Museums, malls and touring shows want a predator that comes toward visitors instead of standing still. They need a life-size animatronic leopard that glides along a floor rail with lit eyes, turns its head from straight ahead toward the audience on its left, opens its jaw and sways its tail. The coat must look unbroken, also at neck and tail. It stands indoors on a dusty concrete floor behind a barrier and runs all day. People still reach over and lean on it. Nothing inside the skin may need greasing, and every drive must be reachable without cutting the coat.

The maker is a small metal and soft-sculpture workshop. It cannot pay for hardened press tools, and its one sculptor cannot shape twenty animals a year by hand. Its standard control cabinet stays: 24 V DC, with timed signals, reversing relays, an over-current trip and a stop button. The track is held by M10 screws in drop-in floor anchors. Two people set it up.

| Target | Value |
|---|---|
| Yearly volume | 20 |
| Height of back over floor | 700 to 900 mm |
| Floor length swept by the figure | at most 3.0 m |
| Travel and speed | at least 600 mm, 100 mm/s |
| Head turn, from straight ahead to its left | at least 35° |
| Tail sway, in all | at least 35° |
| Jaw opening | at least 15° |
| Force of the shutting jaw at the front teeth | at most 20 N |
| Visitor leaning on the back | 300 N down |
| Visitor's hand on nose or tail tip | 150 N, no damage |
| Mass with track, without cabinet | at most 75 kg |
| Supply | 24 V, 350 W |
| Works cost | at most €6,000 |

## Design

**What visitors do to it**

The show loads are small; hands decide the structure. With the nose 434 mm from the neck axis, 150 N sideways makes 65 N m. The steel in the tail ends 553 mm behind its axis, so the same hand makes 83 N m there. I budget 60 kg in all. Adding up the pieces gives nearer 67 kg, of which about 24 is track, so I size the drive for 43 kg moving.

**Staying on the rail**

1. *Two channels with their open sides inward.* The alternative is wheels on flat strips. But 150 N down on the tail tip, 698 mm behind the rear rollers, gives 105 N m, and the figure's own 422 N, centred about 270 mm ahead of them, resists with only about 110. So the rollers run captive in 80 x 45 x 5 channels. They are 67 mm across, 3 mm under the opening, on 6201 bearings, to be ordered sealed (2RS).

2. *Acetal shoes outside the rollers.* Each is 60 mm square, runs 1 mm from the web on shims, and has its top 1 mm under the flange, so the carriage cannot tip or skew far. Channels vary by more than that, so the shoe's hole is off centre: 35.5 mm from one side and 33.5 from the next. A narrow rail gets the shoe a quarter turn round.

3. *Rack drive through an idler.* One driven roller carries about 100 N and grips painted steel with some 30 N. Drag at a tenth of the weight is 42 N, so it would slip. A module 2 rack does not. A pinion straight on the rack would put the motor housing's underside at 36 mm, into the trailing cable, which lies between 39 and 52 mm. A 50-tooth idler lifts it to 56 mm. A 24 V wiper-type worm motor at 35 rpm on a 60 mm pinion gives 110 mm/s, and its 8 N m gives about 250 N after losses. The worm is the brake. Limit switches trip about 10 mm before the rubber buffers. No encoder is needed, which serves the cost.

**Bones under a soft coat**

4. *Welded skeleton, foam body.* A stiff laminated shell could carry itself, but every bearing would need metal bonded into it. Pipe and box tube are cheap and light. The leg pipes, 26.9 x 2.6, stand in the plane of the carriage's 30 mm side tubes, 90 mm from the middle. If all 300 N came down one hind leg, its 130 mm offset gives 39 N m and 35 MPa. The 33.7 mm spine sees 300 x 446 / 4 = 33 N m, or 18 MPa. Two 21.3 x 2.6 tubes beside it carry the hoops 60 mm out; the same load on one of them makes 52 MPa.

5. *Moulded polyurethane foam.* Carving would need the sculptor twenty times; moulding needs one master. Seventeen mouldings come from fourteen moulds, because the four paws are alike. Torso, head and tail split at the middle and the legs in the plane of their pipes, so the halves draw sideways and the same faces hold the grooves for the steel.

**Neck and tail that give way**

6. *Crank and rocker.* A position-controlled drive on each axis costs more and needs feedback. Here a 15 rpm worm motor turns one way. A 25 mm crank rocks a 67 mm arm by asin(25/67) = 21.9° to each side. At mid-stroke 3 N m becomes 8 N m, and 90°/s becomes 33°/s. The head's inertia, 4.7 kg at some 0.3 m and 0.9 rad/s², asks about 0.4 N m; the rest is for stretching fur.

7. *Torque limiter and posts.* A worm cannot be pushed back, so a hand would break its teeth. The arm sits in a friction limiter set to 12 N m, which leaves the motor about 4.5 N m at mid-stroke. At 24° from mid-stroke the neck's arm or the tail's hub meets a 14 mm post. At the neck the post takes (65 − 12) / 0.04 = 1.3 kN. As a simple beam 102.5 mm long it sees 34 N m, or 126 MPa. The next stroke slips the limiter back.

8. *Free fur at the joints.* Foam sliding on foam would show a seam. Foam-backed stretch fur bridges 130 mm at the neck and 65 at the tail. Turning a neck of 100 mm half width through 44° asks for about 75 mm of cloth on one side. That slack lies in an inward tuck.

9. *Stiff tail.* A 25 x 5 stub carries a bent 16 x 3 tube. With 150 N down on the tip, the tube sees 48 N m at the stub's mouth, or 141 MPa.

**A jaw that cannot bite**

10. *Cable opens, spring shuts.* A rod from the servo would also push the jaw shut with the servo's full force. A cable only pulls. The spring, 0.35 N/mm and stretched 56 mm with the jaw open, gives 20 N and 1.1 N m, or about 7 N at the fangs. Opening needs about 31 N on an 11 mm drum radius, 0.34 N m; the servo has 2.5.

**Cables and reach for service**

11. The trailing cable runs in a tray beside the rack and out into a loop on the floor. From the junction box a 7 mm harness climbs the left hind leg, the only one with a straight pipe. A board under the spine switches the neck and tail motors and steps down to 6 V for jaw servo and eyes.

12. Both small motors stand on 5 mm decks, with screws, cranks and limiters underneath. One belly hatch on four magnets gives access to them, though the limiters lie about 18 and 28 mm past its ends. Hook-and-loop seams at the neck open to its bearings and the servo.

**Making twenty a year**

- Rails, ties, carriage, spine and bars: sawn stock, welded in jigs. No press tools.
- Plates, 3 to 8 mm: laser-cut. The holes that set gear mesh or bearing line are reamed.
- Leg pipes: one bend radius, 60 mm.
- Rollers, axles, shafts: turned C45, the two shafts ground to size. Pinion and idler are also hobbed.
- Ears, nose, teeth: sintered nylon, as a mould would not pay.
- Bought: motors, limiters, servo, bearings, dry PTFE bushes, switches, buffers.

**Putting it together**

1. Weld and paint the track; screw on rack and front buffer.
2. Build the carriage. Choose each guide's side and shims now, as no key reaches them in the rail.
3. Bolt on the skeleton; fit board, motors, tail and skull; run neck, jaw and tail bare.
4. Glue on the body's foam, the tail's fur and then its foam, then chin and head. Close the neck with fur; nose, ears and eyes come last.
5. Roll the figure in from the rear; fit idler, hood, rear switch and stop.

**Check against the brief**

- Volume, 20 a year: no piece needs press tools; the hours per animal must still be added up.
- Back height: met, 793 mm in 700 to 900.
- Swept length: met, about 1.86 m straight plus 0.69 m travel = 2.55 m, of 3.0 allowed.
- Travel and speed: met, about 670 mm between switches for 600, 110 mm/s for 100.
- Head and tail: the linkage gives about 44° each; its torque against the fur is to be tested.
- Jaw: met, 20° for 15°.
- Jaw force: about 7 N by calculation; to be tested, as the spring's initial tension adds to it.
- 300 N on the back: met over the spine. Legs and spine see 35 MPa at most. If one hind leg takes it all, 300 N x 106 mm at its foot plate's bolt hole would make about 190 MPa in a 5 mm plate, under the 235 MPa yield, but the figure's own weight comes on top. So the right hind foot plate is 8 mm thick, on M8 x 50 screws, and sees 73 MPa. The other three stay at 5 mm, as screws of that length in the right fore foot would hit the front angle. Off the middle, not met: the 6 mm hoops are too thin. Held by the spine alone, 150 N on each of two, 40 mm from it, would make 283 MPa. So a steel tube carries them 60 mm out on each side of the spine; on the 24 mm of hoop beyond it, 150 N makes 170 MPa. All 300 N on one hoop makes 340 MPa, past yield, so the rod must grow to 8 mm (143 MPa) before release.
- 150 N on nose and tail: tubes and posts stay under 150 MPa; the skull plate, the cross-drilled shafts, their hubs and bearings are to be tested.
- Mass: estimated 60 to 67 kg; to be weighed.
- Supply: met in running, at 118 W rated together. All peaks at once would ask (10 + 2 + 2) x 24 + 18 = 354 W, just over, until the over-current trip acts. So the timed signals move the jaw only while the carriage stands. That leaves 14 x 24 = 336 W and 2 W for the eyes, to be tested, but costs the snarl on the run.
- No greasing inside the skin: met, with sealed bearings and dry bushes.
- Drives reachable: met for screws and cranks, by hatch, seams and hood; a spanner's way to the limiters must be worked out, and taking a small motor out past the hoops is to be tested.
- Cost: not costed; quotes and hours must be summed against the €6,000. Wiper-type motors, no encoders and sawn stock serve it.
- Running all day: not shown; brush life and motor heat must be worked out.
- Unbroken coat: not shown, as the fur's laps aren't in the model yet.
- Cabinet: its 24 V, timed signals and reversing relays serve; inputs for the two park switches are to be confirmed.
- Setting up: four M10 screws hold the track; two people share the 43 kg figure, a lift to be tried.

Open weak spots: the rack lies open to dust and needs a cover; the cable has no drag chain, so its flexing life must be worked out or a chain added. A pushed head stays off its place until the next stroke, and the guides cannot be adjusted in the rail; the buyer is still to be asked about both.

design.py (build123d, millimetres) builds the pieces and their assembly, and ends with product, the parts list, where each made piece names the folder of its shop programs. Its other words: bodies: what moves as one, the first standing still; joins: how the copies of a body hold; joints: a tree, each at 0 in the pose drawn; stops: copies that meet at the end of a range; loops: pins that close a linkage; couples: gears, screws, belts and cables; followers: pushed along until they touch; springs: their two ends; cables: drawn only; order: each copy with the way it comes from, and how far; show: about six seconds of the product at work; slings: cloth or cord fast to two bodies; carries: the load of its use; yearly: how many are made in a year; spec: the ratings, loads, sizes and flows of such a product; drives: what moves each axis. Part 1 of 4:

FILE: design.py
"""Animatronic leopard on a rail: foam and fur on a welded skeleton, on a carriage that runs between two channels."""

import functools
import math

from build123d import *


# Track. x runs from the front end of the rails toward the tail.
RAIL_LENGTH, RAIL_H, RAIL_W, RAIL_T = 1320, 80, 45, 5  # cold-formed channel to EN 10162, with parallel flanges
TRACK_Y = 185
WEB_Y, FLANGE_Y = TRACK_Y - RAIL_T, TRACK_Y - RAIL_W
ANGLE, ANGLE_T = 40, 4
TIE_W, TIE_H, TIE_WALL, TUBE_WALL, TUBE_INNER_R = 40, 20, 3, 2, 1
TIE_XS = (595, 1080, 1300)
ANCHOR_D, ANCHOR_Y, ANCHOR_X = 12, 100, 23  # for M10 hexagon screws in drop-in floor anchors; no studs, as the carriage passes close over them
TRAY_Y, TRAY_END = -67, 1470  # the trailing cable's tray stands out behind the rails
TRAY_X, TRAY_W, TRAY_H, TRAY_T = TIE_XS[0] - TIE_W / 2, 30, 15, 2
DOG, DOG_LENGTH, DOG_Y = 20, 30, 40
LUG, LUG_T, LUG_SCREW_Z, LUG_SETTING, LUG_WASHER = 24, 6, 34, 4, (6.4, 12, 1.6)  # the slots set the mesh
LUG_XS = [x + (LUG - TIE_W) / 2 for x in TIE_XS]
STOP, STOP_LENGTH, STOP_SCREW_X, STOP_SCREW_PITCH, STOP_TAP_DEPTH = 30, 25, 19, 13, 10
BUFFER_D, BUFFER_H, BUFFER_TAP_DEPTH, BUFFER_Y, BUFFER_Z = 25, 15, 8, STOP_LENGTH / 2 - FLANGE_Y, 33

# Gearing: module 2
MODULE, PRESSURE, BACKLASH = 2, 20, 0.2
PINION_TEETH, IDLER_TEETH, PINION_W, IDLER_W = 30, 50, 16, 14
RACK_W, RACK_H, RACK_Z = 20, 25, 25
RACK_X = TIE_XS[0] - TIE_W / 2
RACK_LENGTH = RAIL_LENGTH - RACK_X
RACK_PITCH_Z = RACK_Z + RACK_H - MODULE
RACK_TAP_DEPTH = 12
IDLER_X, GEAR_Z = 635, RACK_PITCH_Z + MODULE * IDLER_TEETH / 2
PINION_X = IDLER_X + MODULE * (IDLER_TEETH + PINION_TEETH) / 2
PINION_HUB_D, PINION_HUB_H, PINION_BORE, CRANK_BORE = 28, 9, 12, 10
KEYS = {12: (4, 18, 18, 7.5, 7.8), 10: (3, 16, 16.5, 6.2, 6.4)}  # DIN 6885, by shaft: width, length, place along the shaft, top of the key and of the keyway

# Carriage
TUBE, CARRIAGE_Z = 30, 67
CARRIAGE_FRONT, CARRIAGE_REAR = -130, 706
CARRIAGE_TOP = CARRIAGE_Z + TUBE / 2
LEG_Y = 90
CROSS_XS = (230, 520)
SLEEVES, SLEEVE_WALL, SLEEVE_PLAY = {8: 12, 4: 8}, 1.5, 0.2  # by thread: they keep the bolts from crushing the tubes
ROLLER_D, ROLLER_W, ROLLER_FACE_Y, ROLLER_XS = 67, 16, 164, (50, 595)  # 3 under the channel's opening, for its tolerance and paint
AXLE_Z = RAIL_T + ROLLER_D / 2
HANGER_W, HANGER_T, HANGER_H = 30, 6, 38
HANGER_Y = LEG_Y + TUBE / 2 + HANGER_T
BEARING_BORE, BEARING_RING, BEARING_D, BEARING_W, BEARING_LIP_D = 12, 18.4, 32, 10, 27  # 6201
AXLE_HEX, AXLE_SHOULDER_D, AXLE_NECK, AXLE_THREAD, AXLE_THREAD_LENGTH, AXLE_NOSE = 18, 16, 8, 10, 20, 4
AXLE_RELIEF_D, AXLE_RELIEF, AXLE_TAP_DEPTH = 7.8, 3.15, 10
AXLE_HOLE_D, BEARING_SEAT_D = 10.2, BEARING_D - 0.02  # N7; the outer ring is set with retaining compound
IDLER_SHANK_D, IDLER_SHANK, PILOT_D, PILOT_H, SHAFT_SLOT = 12, 4, 20, 2.5, 13  # the idler's shank and the motor's pilot set the mesh
GUIDE, GUIDE_R, GUIDE_CHAMFER, GUIDE_POCKET_D, GUIDE_FLOOR = 60, 5, 4, 10, 3
GUIDE_PLAY, LIFT_PLAY = 1, 1  # to the rail's web and to its top flange
GUIDE_RISE = RAIL_H - RAIL_T - LIFT_PLAY - GUIDE / 2 - AXLE_Z
GUIDE_ASIDE = (ROLLER_D - GUIDE) / 2  # a second side lies flush with the roller's tread, for a narrow rail
GUIDE_SHIMS = (5, 10, 2)  # a pack that is made up to the gauge of the welded track
AXLE_REACH = ROLLER_FACE_Y - BEARING_W - HANGER_Y
GUIDE_LENGTH = WEB_Y - GUIDE_PLAY - ROLLER_FACE_Y - AXLE_NOSE - GUIDE_SHIMS[2]
MOTOR_PLATE_Y, MOTOR_PLATE_T = -24, 6
IDLER_REACH = IDLER_W / 2 - BEARING_W - MOTOR_PLATE_Y - MOTOR_PLATE_T
BRACKET_BOTTOM, BRACKET_TOP, BRACKET_REAR, BRACKET_T = 38, 138, 766, 4
CHEEK_FRONT, CHEEK_TOP_FRONT, TIE_TOP = 655, 735, 88
HOOD = [(581, 53), (581, 121), (612, 152), (650, 152), (749, 126), (749, 53)]  # corners of its side, x and z
HOOD_DEPTH, HOOD_T, HOOD_FOOT, HOOD_RELIEF, HOOD_SKIRT, HOOD_SCREWS = 33, 1.5, 14, 1, (12, 46), [(570, 90), (760, 70), (760, 110)]
GLAND, GLAND_Z, TRAILING_D = 20, 53, 12
GLAND_HOLE_D, GLAND_AF, GLAND_THREAD, GLAND_H, GLAND_NUT_T = 20.5, 24, 9, 29, 4
PLUG_D, PLUG_AT = 28, (1500, -367)
BOX_X, BOX_SIZE, BOX_R, BOX_WALL, BOX_FLOOR, LID_T, SHELF_W, SHELF_T = 320, (120, 80, 40), 6, 2.5, 4, 3, 70, 5
BOX_SCREWS, LID_SCREW_PITCH, LID_TAP_DEPTH, STRIP, STRIP_Y, POLES = [(-20, -15), (20, -15)], (108, 68), 10, (96, 17, 14), 16, 12
BOX_ENTRIES = {"trailing": (1, -20, 13, TRAILING_D), "harness": (1, -20, 28, 7), "motor": (1, -8, 28, 6), "rear switch": (1, 20, 28, 4), "front switch": (-1, -20, 28, 4)}  # end, y, height, cable
BOX_Z = CARRIAGE_Z - TUBE / 2 + SHELF_T
SWITCH_XS, SWITCH_HOLES, SWITCH_T, LEVER, LEVER_DROP, LEVER_ROLLER_D = (24, 432), (22, 52), 25, 35, 75, 16
FORWARD_END = ANGLE_T + BUFFER_H + AXLE_HEX / 2 - ROLLER_XS[0]
REAR_END = RAIL_LENGTH - STOP - BUFFER_H - AXLE_HEX / 2 - ROLLER_XS[1]

# Bought worm gearmotors: wheel housing diameter and depth, boss height, screw circle, screw, can diameter, offset, depth, start and end, shaft diameter and length
TRAVEL_MOTOR = (84, 33, 15, 50.8, 6, 66, -31, 35, 48, 168, PINION_BORE, 31)
JOINT_MOTOR = (64, 32, 8, 44, 5, 50, 24, 27, 40, 115, CRANK_BORE, 26)
SHAFT_INSIDE = 20
MOTOR_BOSS_ANGLES, MOTOR_TAP_DEPTH, KEY_ANGLE, NECK_MOTOR_TURN, TAIL_MOTOR_TURN = (90, 210, 330), 12, 96, 10, 165

# Skeleton
PIPE_D, SPINE_D, PIPE_WALL, PIPE_BEND_R = 26.9, 33.7, 2.6, 60
FOOT_LENGTH, FOOT_W, PLATE_T, FOOT_HEEL, FOOT_BOLTS, VENT_D = 80, 50, 5, 18, (24, 48), 16
SOLE_Z = CARRIAGE_TOP + PLATE_T
HIND_PLATE_T = 8  # under the right hind leg, whose foot stands far behind its hip
BAR, BAR_Z, SHOULDER_X, HIP_X = 35, 650, 75, 556
BAR_BOTTOM, BAR_LENGTH = BAR_Z - BAR / 2, 207
HARNESS_D, HARNESS_OUT_Z, GROMMET_BORE = 7, 590, 13
LEG_CORES = {  # corners of each leg's tube: x, z
    "left fore": [(145, SOLE_Z), (145, 390), (SHOULDER_X, 490), (SHOULDER_X, BAR_BOTTOM)],
    "right fore": [(-52, SOLE_Z), (-52, 300), (SHOULDER_X, 490), (SHOULDER_X, BAR_BOTTOM)],
    "left hind": [(HIP_X, SOLE_Z), (HIP_X, BAR_BOTTOM)],
    "right hind": [(686, CARRIAGE_TOP + HIND_PLATE_T), (686, 240), (HIP_X, 490), (HIP_X, BAR_BOTTOM)],
}
HOOP_ROD, HOOP_R, HOOP_BOTTOM, HOOP_GAP, HOOP_XS = 6, 40, 445, 0.5, (178, 265, 380, 467)
HOOP_TOP = BAR_Z + SPINE_D / 2 + HOOP_ROD
STRINGER_W, STRINGER_T, STRINGER_LENGTH, STRINGER_ZS = 10, 3, 410, (500, 560, 620)
HOOP_Y = LEG_Y - STRINGER_T - HOOP_ROD / 2  # the stringers bear on the foam of the flanks
FLANK_D, FLANK_REACH = 21.3, 60  # tubes that carry the hoops so far out from the spine
BOARD_X, BOARD, BOARD_HOLES, BOARD_T, BOARD_PLATE_T, STANDOFF, STANDOFF_D, BOARD_HOLE_D = 322, (100, 70), (88, 58), 1.6, 3, 10, 4.2, 3.2
BOARD_R, PARK_PLUG_XS, PARK_PLUG_Y = 3, (-11, -3, 5), 30
BOARD_PLATE_Z = BAR_Z - SPINE_D / 2 - BOARD_PLATE_T

# Drives of neck and tail. Each motor stands on a deck; its screws, crank, link and rocker hang under it, over the belly hatch
CRANK, LINK, LINK_W, LINK_T = 25, 100, 22, 6
CRANK_D, CRANK_T, CRANK_HUB_D, CRANK_TOP, CRANK_LIFT = 68, 6, 24, 22, 2
ROCKER, ROCKER_W, ROCKER_T, ROCKER_PAD_D, ROCKER_PLAY = 67, 24, 6, 50, 0.2
SWING, OVERRUN = 21.5, 2.5  # to each side of mid-stroke, and from there to the post
POST_D, POST_REACH = 14, 40
SHAFT_D, SLIP, HUB, CROSS_PIN_D = 15, 0.02, 30, 5
LIMITER_D, LIMITER_LENGTH, LIMITER_SEAT_D, LIMITER_FLANGE, LINING, LIMITER_NUT, LIMITER_PIN_D, SLIP_TORQUE = 45, 33, 35, 8.5, 2.5, (41, 7), 4, 12
LIMITER_DROP = CRANK_TOP - ROCKER_T - LINING - LIMITER_FLANGE
BUSH_BORE, BUSH_WALL, BUSH_FLANGE = 8, 1, 1
BUSHES = {BUSH_BORE: (15, 7.5), SHAFT_D: (23, 9)}  # ISO 3547, by bore: flange and length
BUSH_D, TAIL_BUSH_D = BUSH_BORE + 2 * BUSH_WALL, SHAFT_D + 2 * BUSH_WALL
PRESS, RUN, END_PLAY = 0.04, 0.05, 0.5
BOSS_D, BOSS_LENGTH = 22, 30
PIN_HEAD_H, PIN_NOSE = 2, 4
CLIPS = {BUSH_BORE: (6, 12, 0.7, 0.8), BEARING_BORE: (9, 18.5, 1.1, 1.15)}  # DIN 6799, by shaft: groove, outside, thickness, width of the groove
SHOULDER_LENGTH, SHOULDER_THREAD, JAM_NUT_H = 8, 9.5, 3

# Neck. The head stands turned to the animal's left, the side of its audience; the crank swings it from there to straight ahead
NECK_X, NECK_TURN, NECK_MID = -70, 42, 21
NECK_DECK_Z, NECK_ROCKER_MID, NECK_PAD_R, NECK_PLATE_Y, DECK_Y, DECK_EAR = 520, 55, 56, 37, 84, 24
FLANGE, FLANGE_PITCH, FLANGE_T, FLANGE_BOSS, RING, RING_SCREW_Z = (67, 38), 53, 6.5, (38, 13), (24, 21), 17  # KFL002
HUB_BOTTOM, HUB_TOP, CROSS_PIN_Z, ARM_T = 548, 596, 555, 6
ARM_Z, ARM_END_X, ARM_LAP = 575, -160, 42
NECK_SHAFT_Z = NECK_DECK_Z - LIMITER_DROP - LIMITER_LENGTH
NECK_SHAFT_LENGTH = math.ceil(BAR_BOTTOM + RING[1] + 2 - NECK_SHAFT_Z)

# Head, in its own frame: the origin lies on the neck's axis, the nose toward -x
JAW_X, JAW_Z, JAW_DROP, JAW_OPEN = -215, 425, 38, 20
CHEEK_T, JAW_DEPTH, JAW_REACH, JAW_BOLT, JAW_LEVER, CABLE_EYE_D = 3, 19, 95, (-62, -7.5), 38, 3
CHEEK_Y = BOSS_LENGTH / 2 + BUSH_FLANGE + END_PLAY
JAW_GRIP = 2 * (CHEEK_Y + CHEEK_T) + END_PLAY
BOW_ROD, BOW_FROM, BOW_TO = 5, -72, -135
BOW_R = CHEEK_Y + CHEEK_T + BOW_ROD / 2
JAW_STOP_D, JAW_STOP_H, ANCHOR_OUT = 6, 3, 15.5
SPRING_WIRE, SPRING_D, SPRING_COILS, SPRING_FREE, SPRING_FITTED, SPRING_Y = 1, 10, 40, 64, 99, 10
SPRING_FOOT = JAW_BOLT[1] - (BOW_ROD + SPRING_WIRE) / 2
SERVO, SERVO_HOLES, SERVO_OFFSET, PULLEY_D, PULLEY_AT = (40, 20), (49.5, 10), 10, 22, (27, 85)
SERVO_H, SERVO_TOP, SERVO_LUG, PULL_CABLE_D = 37, 10, 2.5, 1
SKULL_HOOP_X, SKULL_HOOP_Z, HEAD_ROOM_Y = -182, 560, 43
EYE_X, EYE_Y, EYE_Z, EYE_SPLAY, EYE_D, EYE_DOME, EYE_LENGTH = -384, 60, 487, 45, 25, 8, 26
EYE_PAD_DEPTH, EYE_SHEET, EYE_WING, EYE_BOARD, EYE_HOLE_PITCH = 36, 3, 15, (24, 28), 19
PALATE, GUM_T, FANG_H, FANG_Y = 28, 3, 21, 25
TEETH_XS, TONGUE_X, TONGUE, TONGUE_T = (-150, -139), -106, (60, 34), 4

# Tail. It sways to both sides of the body's middle, and stands turned to the animal's left
TAIL_X, TAIL_TURN = 740, -20
TAIL_DECK_Z, TAIL_STAY_Z, TAIL_ROCKER_MID = 548, 640, 130
STAY_Y, STAY_TIP, STAY_WINDOW = 46, (16, 12), (100, 56)  # half width; reach past the shaft, and half width there
TAIL_HUB_H, TAIL_FINGER, TAIL_REACH = 40, 45, 62
TAIL_Z = TAIL_DECK_Z + PLATE_T + BUSH_FLANGE + TAIL_HUB_H / 2
TAIL_SHAFT_Z = TAIL_DECK_Z - LIMITER_DROP - LIMITER_LENGTH
TAIL_SHAFT_LENGTH = TAIL_STAY_Z + PLATE_T + 3 - TAIL_SHAFT_Z
STUB_D, STUB_WALL, STUB_LENGTH, STUB_LAP, STUB_SOCKET_D, TAIL_DROOP = 25, 5, 260, 40, 16.5, 49
TAIL_TUBE_D, TAIL_TUBE_WALL, TAIL_BEND_AT, TAIL_BEND_R, TAIL_TUBE_END = 16, 3, 477, 190, (553, 387)
STUB_SOCKET_DEPTH = STUB_LAP - 0.3 * (STUB_SOCKET_D - TAIL_TUBE_D)

CHEST_R, CHEST_Z, CHEST_H = 112, 533, 158
BELLY_XS, HATCH_X, HATCH_Y, HATCH_BAY, HATCH_R = (-140, 690), -30, 42, (210, 425, 70), 20  # the hatch passes between the legs, and is wider in its bay
# Neck and tail bend in a free length of foam-backed stretch fur. It laps onto the foam, and is drawn without its laps
FUR_T, FUR_OVER, NECK_FUR_Z, NECK_FUR, RUMP_X, TAIL_FUR, TAIL_FUR_AT = 4, 10, 525, 130, 750, 65, (-27, 541)
# The slack for the swing lies on the left in a tuck, folded inward beside the torso and left free of glue; it draws out as head or tail turns right
TUCK_R, TUCK_BACK = 1, 7  # its lips, and its mouth's distance from the torso
NECK_TUCK, TAIL_TUCK = (-140, 15, 220, 2), (70, 35, 100, 6)  # centre and radius of the arc that it reaches in to, and its mouth's width
CREASES = [[(116, 724), (110, 673), (115, 620), (126, 565), (141, 510)], [(476, 745), (462, 695), (449, 640), (444, 585), (442, 520), (445, 450)]]  # behind the shoulder and ahead of the thigh: x, z
CREASE_R, CREASE_DEPTH = 6, 3
PAW_Z, PAW_H, PAW_W = 119, 36, 43
TORSO = [  # x, back, belly, five half widths from the back down
    (-70, 697, 373, 56, 97, 112, 97, 56),
    (-25, 728, 363, 61, 106, 122, 105, 59),
    (20, 747, 354, 71, 119, 134, 116, 63),
    (70, 745, 348, 73, 122, 138, 121, 66),
    (120, 740, 345, 66, 113, 132, 122, 70),
    (175, 761, 346, 67, 115, 138, 128, 76),
    (240, 780, 355, 70, 120, 144, 134, 80),
    (310, 789, 366, 72, 122, 145, 135, 82),
    (380, 793, 373, 72, 120, 140, 130, 80),
    (450, 790, 377, 69, 113, 127, 118, 76),
    (515, 780, 383, 76, 128, 141, 122, 74),
    (585, 763, 396, 78, 131, 145, 122, 66),
    (655, 735, 414, 73, 124, 139, 116, 58),
    (715, 701, 446, 62, 106, 120, 101, 52),
    (758, 664, 492, 46, 78, 89, 76, 42),
    (785, 626, 540, 25, 43, 50, 43, 25),
    (794, 594, 574, 5, 9, 10, 9, 5),
]
PAW_XS = {"left fore": 55, "right fore": -133, "left hind": 456, "right hind": 614}
SHOULDER = [(-2, 615, 122, 615, 32, 30), (30, 650, 90, 650, 12, 12)]
HAUNCH = [(466, 600, 736, 595, 54, 42), (492, 660, 698, 645, 34, 30), (550, 698, 640, 690, 10, 10)]
LEGS = {  # from the paw up: x and z of the front, x and z of the back, half widths outside and inside
    "left fore": [(73, 152, 102, 83, 42, 42), (88, 156, 149, 92, 40, 40), (97, 172, 183, 126, 39, 39), (102, 196, 200, 176, 39, 38), (98, 226, 196, 224, 39, 37), (83, 262, 186, 268, 40, 37),
                  (58, 303, 181, 318, 43, 39), (22, 346, 180, 368, 48, 42), (-10, 400, 178, 424, 54, 44), (-28, 475, 168, 490, 56, 44), (-24, 550, 150, 555, 51, 40), *SHOULDER],
    "right fore": [(-116, 154, -94, 83, 42, 42), (-103, 161, -57, 98, 40, 40), (-93, 176, -24, 134, 39, 39), (-86, 202, -1, 180, 38, 37), (-83, 240, 6, 236, 39, 37), (-83, 295, 20, 296, 42, 38),
                   (-83, 350, 52, 346, 47, 42), (-74, 410, 102, 402, 53, 44), (-54, 480, 140, 475, 56, 44), (-32, 550, 142, 548, 51, 40), *SHOULDER],
    "left hind": [(475, 152, 499, 83, 42, 42), (495, 149, 546, 89, 40, 40), (514, 156, 580, 114, 38, 38), (526, 180, 599, 159, 36, 36), (530, 215, 616, 210, 36, 34), (522, 258, 637, 262, 37, 34),
                  (502, 306, 640, 312, 40, 35), (476, 350, 648, 360, 46, 38), (456, 398, 682, 412, 54, 42), (454, 460, 726, 472, 61, 46), (456, 530, 746, 535, 62, 46), *HAUNCH],
    "right hind": [(630, 152, 655, 83, 42, 42), (644, 150, 696, 89, 40, 40), (655, 157, 726, 116, 38, 38), (661, 180, 738, 164, 36, 36), (657, 212, 751, 215, 36, 34), (636, 250, 749, 262, 37, 34),
                   (600, 296, 715, 312, 40, 35), (552, 344, 698, 362, 46, 38), (504, 398, 704, 414, 54, 42), (474, 460, 730, 472, 61, 46), (462, 530, 746, 535, 62, 46), *HAUNCH],
}
TOES = [(0, 43), (3, 47), (7, 52), (11, 53), (15, 51), (18.5, 45), (21.5, 39), (24.5, 41), (28, 42), (32, 40), (36, 34), (39.5, 25), (42, 13), (42.8, 6)]  # from the middle out: y, reach
HEAD = [  # x and z of the crown, x and z of the throat, seven half widths from the crown down
    (-25, 694, -25, 372, 36, 66, 86, 93, 86, 66, 36),
    (-85, 669, -77, 378, 37, 68, 89, 96, 89, 68, 37),
    (-150, 654, -128, 378, 39, 72, 95, 102, 94, 70, 38),
    (-220, 640, -170, 372, 40, 77, 106, 117, 107, 79, 42),
    (-288, 620, -205, 362, 40, 78, 110, 123, 112, 82, 44),
    (-345, 589, -238, 350, 37, 72, 101, 116, 109, 81, 44),
    (-389, 546, -265, 340, 38, 74, 89, 104, 102, 78, 44),
    (-411, 500, -288, 332, 26, 50, 68, 88, 90, 72, 44),
    (-422, 452, -310, 326, 21, 33, 52, 68, 73, 63, 42),
    (-432, 408, -332, 318, 20, 32, 47, 60, 64, 58, 40),
    (-440, 374, -352, 311, 19, 31, 45, 56, 60, 55, 39),
    (-436, 352, -374, 312, 15, 26, 36, 44, 46, 42, 29),
    (-420, 337, -397, 322, 6, 10, 13, 15, 15, 13, 8),
]
JAW = [(0, 36, 48), (-30, 38, 55), (-70, 39, 53), (-110, 39, 50), (-140, 39, 55), (-160, 36, 51), (-173, 24, 36), (-178, 8, 14)]  # x from the hinge, half width, depth
FACE = [  # swellings and hollows: x, z, half length, half breadth, slant, height
    (-376, 518, 36, 17, 25, 8),  # brow
    (-366, 488, 34, 13, 5, -9),  # eye socket
    (-398, 435, 48, 12, 82, -10),  # furrow beside the bridge
    (-330, 452, 52, 26, 25, 8),  # cheekbone
    (-392, 360, 30, 27, 0, 7),  # whisker pad
    (-345, 392, 34, 18, -40, -5),  # behind the muzzle
    (-305, 535, 34, 20, 30, -5),  # temple
    (-205, 470, 85, 22, 80, -7),  # behind the jowl
]
EAR = [(-38, 16, 8), (-20, 30, 16), (5, 39, 21), (40, 43, 21), (72, 38, 17), (94, 24, 10), (104, 6, 3)]  # x from the root, half width, half depth
EAR_HOLLOW = [(-6, 5, 4, 23), (12, 22, 15, 17), (42, 34, 22, 13), (70, 29, 18, 11), (88, 16, 10, 9), (96, 4, 3, 7)]  # the same, and how far it lies toward the opening
EAR_ROOT, EAR_TIP, EAR_BACK = (-268, -98, 562), (-206, -168, 606), (0.7, 0.35, 0.55)
NOSE_AT, NOSE_DROP, NOSE = (-434, 0, 362), 30, [(-14, 1.25), (1, 1.05), (7, 0.88), (10, 0.55)]  # sections: height over the muzzle, size
TAIL = [(24, 606, 20), (46, 581, 33), (84, 537, 37), (125, 492, 35), (176, 433, 31), (234, 368, 27), (292, 317, 25), (359, 298, 24), (424, 302, 23), (485, 328, 22), (538, 373, 22), (578, 414, 20)]  # x, z, radius

# Rooms in the foam
TORSO_ROOM = [(-150, 535, 86, 135), (-40, 535, 86, 135), (45, 548, 112, 170), (650, 572, 116, 140), (720, 574, 97, 104), (770, 578, 58, 62)]  # x, z, half width, half height
HATCH_ROOM_TOP, EYE_BORE_DEPTH, MAGNET_D, MAGNET_T = 500, 41, 15, 5
GROOVE_W, ROOM_R, FOAM_LAND, INNER_LEG_TOP = 28, 11, 6, 495

CENTRED = (Align.CENTER, Align.CENTER, Align.MIN)
HANGING = (Align.CENTER, Align.CENTER, Align.MAX)
PITCH_LENGTH = math.pi * MODULE
CLEARANCE = {3: 3.4, 4: 4.5, 5: 5.5, 6: 6.6, 8: 9, 10: 11}
PITCH = {3: 0.5, 4: 0.7, 5: 0.8, 6: 1, 8: 1.25, 10: 1.5, GLAND: 1.5, LIMITER_SEAT_D: 1.5}
HEX_AF = {3: 5.5, 4: 7, 5: 8, 6: 10, 8: 13, 10: 16}
CAP_HEAD = {3: (5.5, 2.5), 4: (7, 3), 5: (8.5, 4), 6: (10, 5), 8: (13, 6)}
LOCKNUT = {4: (3.2, 5), 5: (4.7, 6.2), 6: (5.2, 7), 8: (6.8, 9.2), 10: (8.4, 11.4)}


def polar(length, angle):
    return Vector(length, 0).rotate(Axis.Z, angle)


def heading(way):
    return math.degrees(math.atan2(way.Y, way.X))


def side_of(leg):
    return -1 if leg.startswith("left") else 1


def four_bar(axis_x, middle, turn, hand):
    """Crank centre, crank pin and rocker pin of a centred crank and rocker that stands turned so far from its middle."""
    axis = Vector(axis_x, 0)
    centre = axis + polar(math.sqrt(ROCKER ** 2 - CRANK ** 2), middle) + polar(LINK, middle + 90 * hand)
    centre = Vector(round(centre.X, 1), round(centre.Y, 1))
    pin = axis + polar(ROCKER, middle + turn)
    span = (pin - centre).length
    opening = math.degrees(math.acos((CRANK ** 2 + span ** 2 - LINK ** 2) / (2 * CRANK * span)))
    return centre, centre + polar(CRANK, heading(pin - centre) + opening), pin


def posts(axis_x, middle):
    """Where the two posts stand that an arm meets when it is pushed past its swing; in mid-stroke it points forward, turned so far."""
    return [Vector(axis_x, 0) - Vector(POST_REACH, side * (HUB + POST_D) / 2).rotate(Axis.Z, middle + side * (SWING + OVERRUN)) for side in (-1, 1)]


def on_head(x, z):
    """A point of the jaw's frame in the head's."""
    point = Vector(x, z).rotate(Axis.Z, JAW_DROP)
    return JAW_X + point.X, JAW_Z + point.Y


NECK_BARS, NECK_POSTS = four_bar(NECK_X, NECK_ROCKER_MID, NECK_TURN - NECK_MID, -1), posts(NECK_X, NECK_MID)
TAIL_BARS, TAIL_POSTS = four_bar(TAIL_X, TAIL_ROCKER_MID, TAIL_TURN, 1), posts(TAIL_X, 0)
HEAD_AT, TAIL_AT = Pos(NECK_X, 0, 0) * Rot(0, 0, NECK_TURN), Pos(TAIL_X, 0, 0) * Rot(0, 0, TAIL_TURN)
NECK_GAP = Plane((NECK_X, 0, NECK_FUR_Z), x_dir=polar(1, NECK_MID - 90), z_dir=-polar(1, NECK_MID))  # z runs out of the torso, y upward
TAIL_GAP = Plane((RUMP_X, *TAIL_FUR_AT), x_dir=(0, 1, 0), z_dir=(1, 0, 0))
CLIP_GROOVE_D, _, _, CLIP_GROOVE_W = CLIPS[BEARING_BORE]
SPRING_ANCHOR = on_head(JAW_BOLT[0], JAW_BOLT[1] + SPRING_FITTED - BOW_ROD - SPRING_WIRE)
SERVO_AT = on_head(PULLEY_AT[0] + SERVO_OFFSET, PULLEY_AT[1])
EYE_PAD = Vector(EYE_X, EYE_Y) + polar(EYE_PAD_DEPTH, -EYE_SPLAY)
EYE_WEB_X = round(EYE_PAD.X - 12)
EYE_WEB_Y = EYE_PAD.Y - (EYE_PAD.X - EYE_WEB_X) / math.tan(math.radians(EYE_SPLAY))
EYE_WING_LENGTH = (EYE_PAD.X - EYE_WEB_X) / math.sin(math.radians(EYE_SPLAY)) + EYE_WING
SKULL_WINDOWS = [(-305, 512, 28), (*on_head(-118, 83), 24)]
EYE_ROOM = (-318, EYE_Z, 64)
NOTCH = [(ARM_END_X + x, ARM_Z + side * (TUBE / 2 + 0.1)) for x, side in ((ARM_LAP, -1), (0, -1), (0, 1), (ARM_LAP, 1))]
SKULL = [*NOTCH, (ARM_END_X + ARM_LAP, 598), (-215, 598), (-290, 568), (EYE_WEB_X + EYE_SHEET, EYE_Z + 20), (EYE_WEB_X + EYE_SHEET, EYE_Z - 16),
         on_head(-190, 85), on_head(-190, 50), on_head(-76, 40), on_head(-76, -2), on_head(-45, -2), on_head(-12, -17), on_head(17, -17), on_head(17, 45), (-190, 522), (-148, 522)]
TAIL_ROOT, STUB_END, *TAIL_LINE = [*(Vector(TAIL_REACH, TAIL_Z) + polar(s, -TAIL_DROOP) for s in (0, STUB_LENGTH, STUB_LENGTH - STUB_LAP, TAIL_BEND_AT)), Vector(TAIL_TUBE_END)]
HEAD_ROOM = [on_head(-184, -100), on_head(-184, PALATE), on_head(-92, PALATE), (-350, 460), (-305, 540), (-222, 568), (-194, 568), (-194, 610), (-90, 610), (-90, 440),
             on_head(46, -24), on_head(30, -48), on_head(-6, -66), on_head(-16, -100)]  # open toward the neck


# The skin


def eased(rows, count):
    """So many rows at even steps, on a smooth spline through the given ones."""
    steps = [math.dist(a, b) ** 0.75 for a, b in zip(rows, rows[1:])]
    rates = [[(v - u) / h for u, v in zip(a, b)] for a, b, h in zip(rows, rows[1:], steps)]
    slopes = [rates[0], *rates]
    for _ in range(30):
        inner = [[(3 * (p * k + q * h) - k * before - h * after) / (2 * (h + k)) for p, q, before, after in zip(a, b, u, v)]
                 for a, b, h, k, u, v in zip(rates, rates[1:], steps, steps[1:], slopes, slopes[2:])]
        slopes = [[(3 * p - q) / 2 for p, q in zip(rates[0], inner[0])], *inner, [(3 * p - q) / 2 for p, q in zip(rates[-1], inner[-1])]]
    out = []
    for i in range(count):
        s, k = i * sum(steps) / (count - 1), 0
        while k < len(steps) - 1 and s > steps[k]:
            s, k = s - steps[k], k + 1
        t, h = s / steps[k], steps[k]
        out.append([(1 + 2 * t) * (1 - t) ** 2 * a + t * (1 - t) ** 2 * h * p + t * t * (3 - 2 * t) * b + t * t * (t - 1) * h * q
                    for a, b, p, q in zip(rows[k], rows[k + 1], slopes[k], slopes[k + 1])])
    return out


def oval(width, fullness=1.0):
    return tuple(width * math.sin(k * math.pi / 6) ** (1 / fullness) for k in range(1, 6))


def half_section(row, side, y):
    """From a to b in the plane at y, swelling to that side by the row's half widths."""
    xa, za, xb, zb, *widths = row
    a, b, out, step = Vector(xa, y, za), Vector(xb, y, zb), Vector(0, side, 0), math.pi / (len(widths) + 1)
    points = [a + (b - a) * (1 - math.cos(k * step)) / 2 + out * w for k, w in enumerate((0, *widths, 0))]
    ways = [out * w * step / math.sin(step) for w in (widths[0], -widths[-1])]
    return Face(Wire([Edge.make_spline(points, ways, parameters=list(range(len(points))), scale=False), Edge.make_line(b, a)]))


def half_body(rows, side, y=0):
    with BuildPart() as body:
        loft([half_section(row, side, y) for row in rows])
    return body.part


def boat(rows, side, fullness=1.0):
    """A flat-topped body along x from rows of x, half width and depth."""
    return half_body([(x, w, x, -w, *oval(depth, fullness)) for x, w, depth in eased(rows, 18)], side)


@functools.cache
def torso_skin():
    """The left half, closed in front by a dome."""
    dome = [(NECK_X - CHEST_R * v.Y, CHEST_Z + CHEST_H * v.X, CHEST_Z - CHEST_H * v.X, *oval(CHEST_R * v.X)) for v in (polar(1, a) for a in (85, 68, 48, 25))]
    return half_body([(x, top, x, bottom, *widths) for x, top, bottom, *widths in eased(dome + TORSO, 36)], -1)


@functools.cache
def torso_half(side):
    return torso_skin() if side < 0 else torso_skin().mirror(Plane.XZ)


@functools.cache
def leg_skin(leg, outer):
    x, side = PAW_XS[leg], side_of(leg)
    rows = eased([(x, PAW_Z + PAW_H, x, PAW_Z - PAW_H, PAW_W, PAW_W), *LEGS[leg]], 28)
    return half_body([(*row[:4], *oval(row[4 if outer else 5])) for row in rows], side if outer else -side, side * LEG_Y)


def sculpted(row, count):
    """A row of the head with more half widths, raised and sunk by the features of the face."""
    curve, widths = half_section(row, 1, 0).edges().filter_by(GeomType.BSPLINE)[0], []
    for k in range(1, count):
        at = Vector(curve.geom_adaptor().Value(k / count * (len(row) - 3)))
        offsets = [(Vector(at.X - x, at.Z - z).rotate(Axis.Z, -slant), length, breadth, height) for x, z, length, breadth, slant, height in FACE]
        widths.append(at.Y + min(at.Y / 50, 1) * sum(height * math.exp(-(p.X / length) ** 2 - (p.Y / breadth) ** 2) for p, length, breadth, height in offsets))
    return (*row[:4], *widths)


@functools.cache
def head_skin():
    return half_body([sculpted(row, 18) for row in eased(HEAD, 36)], -1)


@functools.cache
def tail_skin(side):
    line, rows = eased(TAIL, 22), []
    for k, (x, z, r) in enumerate(line):
        a, b = line[max(k - 1, 0)], line[min(k + 1, len(line) - 1)]
        way = Vector(b[0] - a[0], b[1] - a[1]).normalized()
        rows.append((x - way.Y * r, z + way.X * r, x + way.Y * r, z - way.X * r, *oval(r)))
    for tip in (polar(r, a) for a in (30, 55, 78)):
        at = Vector(x, z) + way * tip.Y
        rows.append((at.X - way.Y * tip.X, at.Y + way.X * tip.X, at.X + way.Y * tip.X, at.Y - way.X * tip.X, *oval(tip.X)))
    return half_body(rows, side)


def egg(x, z, radius, height):
    """A spheroid about an upright axis."""
    with BuildPart() as body:
        with BuildSketch(Plane.YZ.offset(x)):
            with Locations((0, z)):
                Ellipse(radius, height)
            split(bisect_by=Plane.YZ)
        revolve(axis=Axis((x, 0, 0), (0, 0, 1)))
    return body.part


def rounded(points, radius):
    with BuildSketch() as sketch:
        Polygon(*points, align=None)
        fillet(sketch.vertices(), radius)
    return sketch.sketch


def side_plane(y):
    """Sketches on it read x and z as they are."""
    return Plane.XZ.offset(-y)


def bent_line(points, radius):
    with BuildLine() as line:
        if len(points) > 2:
            FilletPolyline(*points, radius=radius)
        else:
            Line(*points)
    return line.wires()[0]


@functools.cache
def leg_room(leg):
    """What the tube, its bolts and the end of its bar take from the foam, to both sides of the leg's plane."""
    (foot, sole), (bar, _) = LEG_CORES[leg][0], LEG_CORES[leg][-1]
    band = Face(bent_line(LEG_CORES[leg], PIPE_BEND_R).offset_2d(GROOVE_W / 2))
    with BuildPart() as room:
        with BuildSketch(side_plane(side_of(leg) * LEG_Y)):
            add(band)
            with Locations((bar, BAR_BOTTOM + 7)):
                RectangleRounded(BAR + 6, 22, 6)
            with Locations((foot - FOOT_BOLTS[1] / 2, sole)):
                RectangleRounded(FOOT_BOLTS[1] + 22, 24, 6)
        extrude(amount=BAR_LENGTH / 2 - LEG_Y, both=True)
        if sole > SOLE_Z:  # the foam stands on the thicker foot plate
            with Locations((foot, side_of(leg) * LEG_Y, sole)):
                Box(2 * FOOT_LENGTH, 2 * FOOT_W, sole - CARRIAGE_Z, align=HANGING)
    return room.part


def legs_of(side):
    return [leg for leg in LEGS if side_of(leg) == side]


def hollowed(skin, rooms):
    with BuildPart() as foam:
        add(skin)
        for room in rooms:
            add(room, mode=Mode.SUBTRACT)
    return foam.part


def slab(sketch, depth):
    """A room through the middle plane, so deep to each side; the sketch reads x and z."""
    with BuildPart() as room:
        with BuildSketch(Plane.XZ):
            add(sketch)
        extrude(amount=depth, both=True)
    return room.part


def span(xs, zs):
    with BuildSketch() as sketch:
        with Locations((xs[0], zs[0])):
            Rectangle(xs[1] - xs[0], zs[1] - zs[0], align=Align.MIN)
    return sketch.sketch


def belly_box():
    return slab(span(BELLY_XS, (0, HOOP_BOTTOM)), LEG_Y)


def hatch_prism():
    """All that lies over and under the belly hatch."""
    with BuildPart() as prism:
        with BuildSketch() as plan:
            for start, end, half in ((HATCH_X, BELLY_XS[1], HATCH_Y), HATCH_BAY):
                with Locations((start, 0)):
                    Rectangle(end - start, 2 * half, align=(Align.MIN, Align.CENTER))
            fillet([v for v in plan.vertices() if v.X == HATCH_X or abs(v.Y) > HATCH_Y + 1], HATCH_R)
        extrude(amount=HATCH_ROOM_TOP)
    return prism.part


@functools.cache
def torso_room():
    """It follows the skin at chest and rump; its flanks lie on the stringers and its roof on the hoops."""
    with BuildPart() as room:
        for x, z, half_width, half_height in TORSO_ROOM:
            with BuildSketch(Plane.YZ.offset(x)):
                with Locations((0, z)):
                    Ellipse(half_width, half_height)
        loft(ruled=True)
        add(slab(span((-RAIL_LENGTH, RAIL_LENGTH), (0, HOOP_TOP)), LEG_Y), mode=Mode.INTERSECT)
    return room.part


def beyond(gap, depth=0, way=1):
    """A block round the neck or the tail's root, from so deep in its gap on outward or back."""
    width, height, length = 4 * CHEST_R, 2.5 * CHEST_H, 2 * CHEST_R
    return gap.offset(depth).location * Pos(-width / 2, -height / 2, min(way, 0) * length) * Solid.make_box(width, height, length)


def cut_off(side, skin, rooms, block):
    """Skin and rooms of a half that ends at a block. The end faces left: it belongs to the left half's skin, and is a room of the right one."""
    return (hollowed(skin, [block]), rooms) if side < 0 else (skin, [*rooms, block])


def on_skin(bodies, start, way):
    """Where a ray leaves the last of the bodies."""
    return max((point for body in bodies for point, _ in body.find_intersection_points(Axis(start, way))), key=Vector(way).dot)


def crease(points, side):
    """A round groove down the flank that runs out at both ends."""
    rows, skin = eased(points, 9), torso_skin().solid()
    with BuildPart() as groove:
        for k, (x, z) in enumerate(rows):
            at = on_skin([skin], (x, 0, z), (0, -1, 0))
            out = skin.faces().sort_by(SortBy.AREA)[-1].normal_at(at)
            centre = at + out * (CREASE_R - CREASE_DEPTH if 0 < k < len(rows) - 1 else CREASE_R + 1)
            with BuildSketch(Plane(centre, x_dir=out, z_dir=out.cross(Vector(1, 0, 0)))):
                Circle(CREASE_R)
        loft()
    return groove.part if side < 0 else groove.part.mirror(Plane.XZ)


HATCH_MAGNET_PLACES = [Plane((x, 0, HOOP_BOTTOM), z_dir=(0, 0, -1)) for x in HOOP_XS]


def side_form(side):
    """Skin and rooms of half the torso, with the outer halves of both legs; the belly is left open."""
    trunk, rooms = cut_off(side, torso_half(side), [torso_room(), hatch_prism(), *(leg_room(leg) for leg in legs_of(side))], beyond(NECK_GAP))
    with BuildPart() as foam:
        add(trunk)
        add([beyond(TAIL_GAP), belly_box(), *(crease(points, side) for points in CREASES)], mode=Mode.SUBTRACT)
        for leg in legs_of(side):
            add(leg_skin(leg, True))
        split(bisect_by=Plane.XY.offset(SOLE_Z))
    return foam.part, rooms


@functools.cache
def belly_skin():
    with BuildPart() as foam:
        add(torso_half(-1))
        add(belly_box(), mode=Mode.INTERSECT)
        mirror(about=Plane.XZ)
    return foam.part


def belly_form():
    """The rim round the hatch, notched for the tubes that pass it."""
    return hollowed(belly_skin(), [beyond(NECK_GAP)]), [hatch_prism(), *(leg_room(leg) for leg in LEGS)]


def hatch_form():
    """It opens the belly from the neck's drive to the tail's, and hangs on the hoops by magnets."""
    with BuildPart() as foam:
        add(belly_skin())
        add(hatch_prism(), mode=Mode.INTERSECT)
    return foam.part, [Solid.make_cylinder(MAGNET_D / 2, MAGNET_T, place) for place in HATCH_MAGNET_PLACES]


@functools.cache
def torso_outline(side):
    """Takes the feather edge off an inner leg, where the torso meets its back."""
    face = section(torso_half(side), side_plane(side * (LEG_Y - FOAM_LAND)), mode=Mode.PRIVATE).face()
    return Pos(0, side * 2 * FOAM_LAND) * Solid.extrude(face, (0, -side * 4 * FOAM_LAND, 0))


def inner_leg_form(leg):
    with BuildPart() as foam:
        add(leg_skin(leg, False))
        add(torso_outline(side_of(leg)), mode=Mode.SUBTRACT)
        add(torso_half(side_of(leg)), mode=Mode.SUBTRACT)
        add(foam.solids().sort_by(SortBy.VOLUME)[-1], mode=Mode.REPLACE)
        add(slab(span((-RAIL_LENGTH, RAIL_LENGTH), (SOLE_Z, INNER_LEG_TOP)), TRACK_Y), mode=Mode.INTERSECT)
    return foam.part, [leg_room(leg)]


def make_left_side():
    return hollowed(*side_form(-1))


def make_right_side():
    return hollowed(*side_form(1))


def make_left_fore_inner_leg():
    return hollowed(*inner_leg_form("left fore"))


def make_right_fore_inner_leg():
    return hollowed(*inner_leg_form("right fore"))


def make_left_hind_inner_leg():
    return hollowed(*inner_leg_form("left hind"))


def make_right_hind_inner_leg():
    return hollowed(*inner_leg_form("right hind"))


def make_belly():
    return hollowed(*belly_form())


def make_belly_hatch():
    return hollowed(*hatch_form())


def make_paw():
    """Four toes toward -y; x runs across them."""
    toes = [(-y, reach) for y, reach in TOES[:0:-1]] + TOES
    rows = [(y, (h := PAW_H * math.sqrt(1 - (y / PAW_W) ** 2)), y, -h, *oval(reach, 1.4)) for y, reach in toes]
    with BuildPart() as foam:
        loft([half_section(row, -1, 0) for row in eased(rows, 45)])
    return foam.part


def eye_plane(side, depth=0):
    """z along the line of sight, x upward, so deep behind the eye's rim."""
    out = polar(1, 180 - side * EYE_SPLAY)
    return Plane(Vector(EYE_X, side * EYE_Y, EYE_Z) - out * depth, x_dir=(0, 0, 1), z_dir=out)


@functools.cache
def head_half(side):
    return head_skin() if side < 0 else head_skin().mirror(Plane.XZ)


def head_form(side):
    rooms = [slab(rounded(HEAD_ROOM, ROOM_R), HEAD_ROOM_Y), egg(*EYE_ROOM, EYE_ROOM[2]), slab(Polygon(*SKULL, align=None), ARM_T / 2)]
    return cut_off(side, head_half(side), rooms, HEAD_AT.inverse() * beyond(NECK_GAP, NECK_FUR, -1))


def head_foam(side):
    moulding = hollowed(*head_form(side))
    with BuildPart() as foam:
        add(moulding)
        with Locations(eye_plane(side, EYE_BORE_DEPTH)):
            Cylinder(EYE_D / 2, 2 * EYE_BORE_DEPTH, align=CENTRED, mode=Mode.SUBTRACT)
    return foam.part


def make_left_head():
    return head_foam(-1)


def make_right_head():
    return head_foam(1)


def chin_form():
    """The hinge lies along z through the origin; the chin hangs toward -y."""
    with BuildSketch() as pocket:
        with Locations((BOW_TO, 0)):
            Circle(BOW_R + 5)
            Rectangle(-2 * BOW_TO, 2 * (BOW_R + 5), align=(Align.MIN, Align.CENTER))
    return boat(JAW, -1, 1.5), [slab(pocket.sketch, JAW_DEPTH)]


def make_chin():
    return hollowed(*chin_form())


def tail_form(side):
    """One half, grooved for the stub and the tube."""
    grooves = [(bent_line(TAIL_LINE, TAIL_BEND_R).offset_2d(TAIL_TUBE_D / 2 + 2), TAIL_TUBE_D), (SlotCenterPoint((TAIL_ROOT + STUB_END) / 2, STUB_END, STUB_D + 2).wire(), STUB_D)]
    return cut_off(side, tail_skin(side), [slab(Face(outline), d / 2) for outline, d in grooves], TAIL_AT.inverse() * beyond(TAIL_GAP, TAIL_FUR, -1))


def make_left_tail():
    return hollowed(*tail_form(-1))


def make_right_tail():
    return hollowed(*tail_form(1))


def fur_pad(gap, length, limb, aside):
    """The inside of a length of fur from the torso to a limb whose middle lies so far aside, in the gap's frame. It runs on past both ends."""
    ways = [polar(1, 15 * k + 7.5) for k in range(24)]
    rims = [[gap.to_local_coords(on_skin(bodies, gap.from_local_coords(middle), gap.x_dir * way.X + gap.y_dir * way.Y)) for way in ways]
            for bodies, middle in (([torso_half(-1), torso_half(1)], (0, 0, 0)), (limb, (aside, 0, length)))]
    lines = []
    for k, (a, b) in enumerate(zip(*rims)):
        start, end = (rim[k] + (b - a).cross(rim[(k + 1) % len(rim)] - rim[k - 1]).normalized() * FUR_T for rim in rims)
        lines.append([start + (end - start) * ((z - start.Z) / (end.Z - start.Z)) for z in (-FUR_OVER, length + FUR_OVER)])
    with BuildPart() as pad:
        loft([Face(Wire([Edge.make_spline(list(points), periodic=True, parameters=list(range(len(ways) + 1)))])) for points in zip(*lines)], ruled=True)
    return pad.part


@functools.cache
def neck_pad():
    return fur_pad(NECK_GAP, NECK_FUR, [HEAD_AT * head_half(side) for side in (-1, 1)], NECK_FUR * math.tan(math.radians(NECK_TURN - NECK_MID)))


def tail_pad():
    return fur_pad(TAIL_GAP, TAIL_FUR, [TAIL_AT * tail_skin(side) for side in (-1, 1)], 0)


def tucked(body, tuck, cloth=0):
    """The pad, with so much cloth on it, grooved for the tuck."""
    x, y, radius, mouth = tuck
    with BuildPart() as form:
        add(body)
        with BuildSketch(Plane((x, y, TUCK_BACK + mouth / 2), x_dir=(x, 0, 0), z_dir=(0, 1, 0))):
            with Locations((radius + cloth, 0)):
                SlotOverall(radius, mouth + 2 * (FUR_T - cloth), align=(Align.MIN, Align.CENTER))
        revolve(axis=Axis((x, y, 0), (0, 0, 1)), mode=Mode.SUBTRACT)
        fillet(form.edges(Select.NEW), TUCK_R + cloth)
    return form.part


def fur_over(pad, length, tuck, half=None):
    with BuildPart() as covered:
        thicken(pad.faces().filter_by(GeomType.PLANE, reverse=True)[0], FUR_T)
        add(pad)
        split(bisect_by=Plane.XY.offset(-FUR_OVER / 2))
        split(bisect_by=Plane.XY.offset(length), keep=Keep.BOTTOM)
    with BuildPart() as fur:
        add(tucked(covered.part, tuck, FUR_T))
        add(tucked(pad, tuck), mode=Mode.SUBTRACT)
        split(bisect_by=Plane.XY)
        if half:
            split(bisect_by=Plane.ZX, keep=half)
    return fur.part


def make_nape_fur():
    return fur_over(neck_pad(), NECK_FUR, NECK_TUCK, Keep.TOP)


def make_throat_fur():
    return fur_over(neck_pad(), NECK_FUR, NECK_TUCK, Keep.BOTTOM)


def make_tail_fur():
    return fur_over(tail_pad(), TAIL_FUR, TAIL_TUCK)


@functools.cache
def make_left_ear():
    """A printed liner under the fur"""
    along = (Vector(EAR_TIP) - Vector(EAR_ROOT)).normalized()
    back = along.cross(Vector(EAR_BACK)).cross(along).normalized()
    with BuildPart() as ear:
        for rows, mode in (([(*row, 0) for row in EAR], Mode.ADD), (EAR_HOLLOW, Mode.SUBTRACT)):
            for x, width, depth, out in eased(rows, 14):
                with BuildSketch(Plane(Vector(EAR_ROOT) + along * x - back * out, x_dir=along.cross(back), z_dir=along)):
                    Ellipse(width, depth)
            loft(mode=mode)
        add(head_skin(), mode=Mode.SUBTRACT)
    return ear.part


def make_right_ear():
    with BuildPart() as ear:
        mirror(make_left_ear(), about=Plane.XZ)
    return ear.part


def make_nose():
    face = Plane(NOSE_AT, x_dir=(0, -1, 0), z_dir=Vector(-1, 0, 0).rotate(Axis.Y, -NOSE_DROP))
    with BuildPart() as nose:
        for height, size in NOSE:
            with BuildSketch(face.offset(height)):
                with BuildLine():
                    Spline(*(Vector(p) * size for p in ((0, 17), (22, 15), (29, 3), (16, -12), (0, -25), (-16, -12), (-29, 3), (-22, 15))), periodic=True)
                make_face()
        loft()
        with Locations(face * Pos(-17, -3, 11), face * Pos(17, -3, 11)):
            Sphere(6, mode=Mode.SUBTRACT)
        add(head_skin(), mode=Mode.SUBTRACT)
        add(head_half(1), mode=Mode.SUBTRACT)
    return nose.part


def make_eye():
    """A clear dome on a stem that leads the light out."""
    with BuildPart() as eye:
        with BuildSketch(Plane.XZ):
            with BuildLine():
                Polyline((0, EYE_DOME), (0, -EYE_LENGTH), (EYE_D / 2 - 1, -EYE_LENGTH), (EYE_D / 2, 1 - EYE_LENGTH), (EYE_D / 2, 0))
                TangentArc((0, EYE_DOME), (EYE_D / 2, 0), tangent=(1, 0))
            make_face()
        revolve(axis=Axis.Z)
    return eye.part


def make_teeth():
    """Gum, two fangs and four incisors; the upper row is the lower one turned over"""
    with BuildPart() as teeth:
        with BuildSketch():
            with Locations((12, 0)):
                RectangleRounded(42, 2 * FANG_Y + 16, 9)
        extrude(amount=GUM_T)
        with Locations((0, -FANG_Y, GUM_T), (0, FANG_Y, GUM_T)):
            Cone(5, 1, FANG_H, align=CENTRED)
        with Locations((-3, 0, GUM_T)), GridLocations(0, 9, 1, 4):
            Cone(3.5, 1.5, 7, align=CENTRED)
    return teeth.part


def make_tongue():
    with BuildPart() as tongue:
        with BuildSketch():
            SlotOverall(*TONGUE)
        extrude(amount=TONGUE_T)
    return tongue.part


# Stock sections and turned shapes


def box_tube(length, w, h, wall=TUBE_WALL):
    with BuildPart() as tube:
        with BuildSketch(Plane.YZ):
            RectangleRounded(w, h, TUBE_INNER_R + wall)
            RectangleRounded(w - 2 * wall, h - 2 * wall, TUBE_INNER_R, mode=Mode.SUBTRACT)
        extrude(amount=length)
    return tube.part


def angle_bar(length, leg):
    with BuildPart() as bar:
        with BuildSketch():
            Polygon((0, 0), (leg, 0), (leg, ANGLE_T), (ANGLE_T, ANGLE_T), (ANGLE_T, leg), (0, leg), align=None)
        extrude(amount=length / 2, both=True)
    return bar.part


def channel(length, w, h, wall):
    """Along x; its back lies on z = 0."""
    with BuildPart() as bar:
        with BuildSketch(Plane.YZ):
            Rectangle(w, h, align=(Align.CENTER, Align.MIN))
            with Locations((0, wall)):
                Rectangle(w - 2 * wall, h, align=(Align.CENTER, Align.MIN), mode=Mode.SUBTRACT)
        extrude(amount=length)
    return bar.part


def round_bar(length, d, wall=0):
    with BuildPart() as bar:
        with BuildSketch():
            Circle(d / 2)
            if wall:
                Circle(d / 2 - wall, mode=Mode.SUBTRACT)
        extrude(amount=length)
    return bar.part

def bent_bar(line, d, wall=0):
    with BuildPart() as bar:
        with BuildSketch(Plane(line @ 0, z_dir=line % 0)):
            Circle(d / 2)
            if wall:
                Circle(d / 2 - wall, mode=Mode.SUBTRACT)
        sweep(path=line)
    return bar.part


def turned(profile):
    """A closed profile of (diameter, z) about z."""
    with BuildPart() as body:
        with BuildSketch(Plane.XZ):
            Polygon(*((d / 2, z) for d, z in profile), align=None)
        revolve(axis=Axis.Z)
    return body.part


def tap_drill_depth(thread, depth):
    return depth + 3 * PITCH[thread]


def blind_tap(thread, depth):
    """The room of a tapped hole below z = 0, with its tap drill."""
    d, bottom = thread - PITCH[thread], -tap_drill_depth(thread, depth)
    return turned([(0, 0), (thread, 0), (thread, -depth), (d, -depth), (d, bottom), (0, bottom - 0.3 * d)])


def aim(at, way, x_dir=None):
    """A place whose z points that way."""
    return Plane(at, x_dir=x_dir, z_dir=way).location


def hung(at, deck_z, turn):
    """A place on top of a deck whose z points down through it, and whose x is turned so far."""
    return aim((at.X, at.Y, deck_z + PLATE_T), (0, 0, -1), polar(1, turn))


def motor_bolts(motor):
    return [polar(motor[3] / 2, angle) for angle in MOTOR_BOSS_ANGLES]


# Track

STOP_TAPS = [(FLANGE_Y + BUFFER_Y + y, TIE_XS[2] - (RAIL_LENGTH - STOP + STOP_SCREW_X), TIE_H / 2) for y in (-STOP_SCREW_PITCH / 2, STOP_SCREW_PITCH / 2)]
RACK_TAPS = [(x - RACK_X, RACK_W / 2, LUG_SCREW_Z - RACK_Z) for x in LUG_XS]
RACK_GAPS = [x for k in range(-20, 120) if PITCH_LENGTH / 2 < (x := IDLER_X - RACK_X + k * PITCH_LENGTH) < RACK_LENGTH]


def make_rail():
    return channel(RAIL_LENGTH, RAIL_H, RAIL_W, RAIL_T)


def make_cable_tray():
    return channel(TRAY_END - TRAY_X, TRAY_W, TRAY_H, TRAY_T)


def make_front_angle():
    with BuildPart() as angle:
        add(angle_bar(2 * FLANGE_Y, ANGLE))
        with Locations(*(aim((ANCHOR_X, 0, z), (0, 1, 0)) for z in (-ANCHOR_Y, ANCHOR_Y))):
            Hole(ANCHOR_D / 2)
        with Locations(aim((0, BUFFER_Z, -BUFFER_Y), (1, 0, 0))):
            Hole(CLEARANCE[6] / 2)
    return angle.part


def make_tie():
    return box_tube(2 * FLANGE_Y, TIE_W, TIE_H, TIE_WALL)


def make_rear_tie():
    """Solid, for the anchors and the stop's screws."""
    with BuildPart() as tie:
        Box(2 * FLANGE_Y, TIE_W, TIE_H, align=(Align.MIN, Align.CENTER, Align.CENTER))
        with Locations((FLANGE_Y - ANCHOR_Y, 0), (FLANGE_Y + ANCHOR_Y, 0)):
            Hole(ANCHOR_D / 2)
        with Locations(*STOP_TAPS):
            add(blind_tap(5, STOP_TAP_DEPTH), mode=Mode.SUBTRACT)
    return tie.part


def make_rack_lug():
    with BuildPart() as lug:
        with BuildSketch():
            Rectangle(LUG, LUG, align=(Align.CENTER, Align.MIN))
            with Locations((0, LUG_SCREW_Z - TIE_H)):
                SlotCenterToCenter(LUG_SETTING, CLEARANCE[6], rotation=90, mode=Mode.SUBTRACT)
        extrude(amount=LUG_T)
    return lug.part


def make_dog():
    with BuildPart() as dog:
        Box(DOG, DOG, DOG_LENGTH)
    return dog.part


def make_stop_bracket():
    with BuildPart() as bracket:
        add(angle_bar(STOP_LENGTH, STOP))
        with Locations(*(aim((STOP_SCREW_X, 0, z), (0, 1, 0)) for z in (-STOP_SCREW_PITCH / 2, STOP_SCREW_PITCH / 2))):
            Hole(CLEARANCE[5] / 2)
        with Locations(aim((0, BUFFER_Z - TIE_H, 0), (1, 0, 0))):
            Hole(CLEARANCE[6] / 2)
    return bracket.part


def make_rack():
    slope, half = math.tan(math.radians(PRESSURE)), PITCH_LENGTH / 4 + BACKLASH / 4
    gap = [(side * (half + z * slope), RACK_H - MODULE + z) for side, z in ((1, MODULE), (1, -1.25 * MODULE), (-1, -1.25 * MODULE), (-1, MODULE))]
    with BuildPart() as rack:
        with BuildSketch(Plane.XZ):
            Polygon((0, 0), (RACK_LENGTH, 0), (RACK_LENGTH, gap[1][1]), *((at + x, z) for at in RACK_GAPS[::-1] for x, z in gap if at + x < RACK_LENGTH), (0, RACK_H), align=None)
        extrude(amount=RACK_W / 2, both=True)
        with Locations(*(aim(at, (0, 1, 0)) for at in RACK_TAPS)):
            add(blind_tap(6, RACK_TAP_DEPTH), mode=Mode.SUBTRACT)
    return rack.part


# Carriage

TUBE_START = CARRIAGE_FRONT + TUBE / 2
PLATE_FRONT = CROSS_XS[1] + TUBE / 2
HOOD_BEND = 2 * HOOD_T
HOOD_SIDE = [*HOOD, (HOOD[-1][0] - HOOD_SKIRT[0], HOOD_SKIRT[1]), (HOOD[0][0] + HOOD_SKIRT[0], HOOD_SKIRT[1])]
HOOD_WALLS = [(Vector(a) + (step := (Vector(b) - a).normalized() * HOOD_RELIEF), Vector(b) - step, a[0] == b[0]) for a, b in zip(HOOD, HOOD[1:])]  # from, to, and whether it ends in a foot
MOTOR_PLATE = [(PLATE_FRONT, CARRIAGE_Z - TUBE / 2), (564, CARRIAGE_Z - TUBE / 2), (590, BRACKET_BOTTOM), (BRACKET_REAR, BRACKET_BOTTOM), (BRACKET_REAR, HOOD[4][1]),
               *((x, z + HOOD_BEND) for x, z in HOOD[4:1:-1]), (PLATE_FRONT, CARRIAGE_TOP)]  # it closes the hood's left side
TRAVEL_BOLTS = [(PINION_X + p.X, GEAR_Z - p.Y) for p in motor_bolts(TRAVEL_MOTOR)]
MESH_HOLES = [(IDLER_SHANK_D, (IDLER_X, GEAR_Z)), (PILOT_D, (PINION_X, GEAR_Z))]


def foot_bolt_xs(side):
    return [LEG_CORES[leg][0][0] - x for leg in legs_of(side) for x in FOOT_BOLTS]


def switch_bolt_xs(side):
    return [SWITCH_XS[side > 0] + side * x for x in SWITCH_HOLES]


def side_tube(side):
    """Along x as in the carriage, mitred at the front."""
    with BuildPart() as tube:
        with Locations((CARRIAGE_FRONT, 0)):
            add(box_tube(CARRIAGE_REAR - CARRIAGE_FRONT, TUBE, TUBE))
        split(bisect_by=Plane((TUBE_START, 0, 0), z_dir=(1, side, 0)))
        for thread, xs, out in ((8, foot_bolt_xs(side), (0, 0, -1)), (4, switch_bolt_xs(side), (0, side, 0))):
            with Locations(*(aim((x, 0, 0), out) for x in xs)):
                Hole(CLEARANCE[thread] / 2)
                Cylinder((SLEEVES[thread] + SLEEVE_PLAY) / 2, TUBE, align=CENTRED, mode=Mode.SUBTRACT)
    return tube.part


def make_left_tube():
    with BuildPart() as tube:
        add(side_tube(-1))
        with Locations(aim((HIP_X, 0, 0), (0, 1, 0)), (HIP_X, 0, 0)):
            Cylinder(VENT_D / 2, TUBE, align=CENTRED, mode=Mode.SUBTRACT)  # the harness's way into the leg
    return tube.part


def make_right_tube():
    return side_tube(1)


def make_front_tube():
    with BuildPart() as tube:
        with Locations((-LEG_Y - TUBE / 2, 0)):
            add(box_tube(2 * LEG_Y + TUBE, TUBE, TUBE))
        for side in (-1, 1):
            split(bisect_by=Plane((side * LEG_Y, 0, 0), z_dir=(-side, 1, 0)))
    return tube.part


def make_cross_tube():
    return box_tube(2 * LEG_Y - TUBE, TUBE, TUBE)


def make_foot_sleeve():
    return round_bar(TUBE - TUBE_WALL, SLEEVES[8], SLEEVE_WALL)


def make_switch_sleeve():
    return round_bar(TUBE - TUBE_WALL, SLEEVES[4], SLEEVE_WALL)
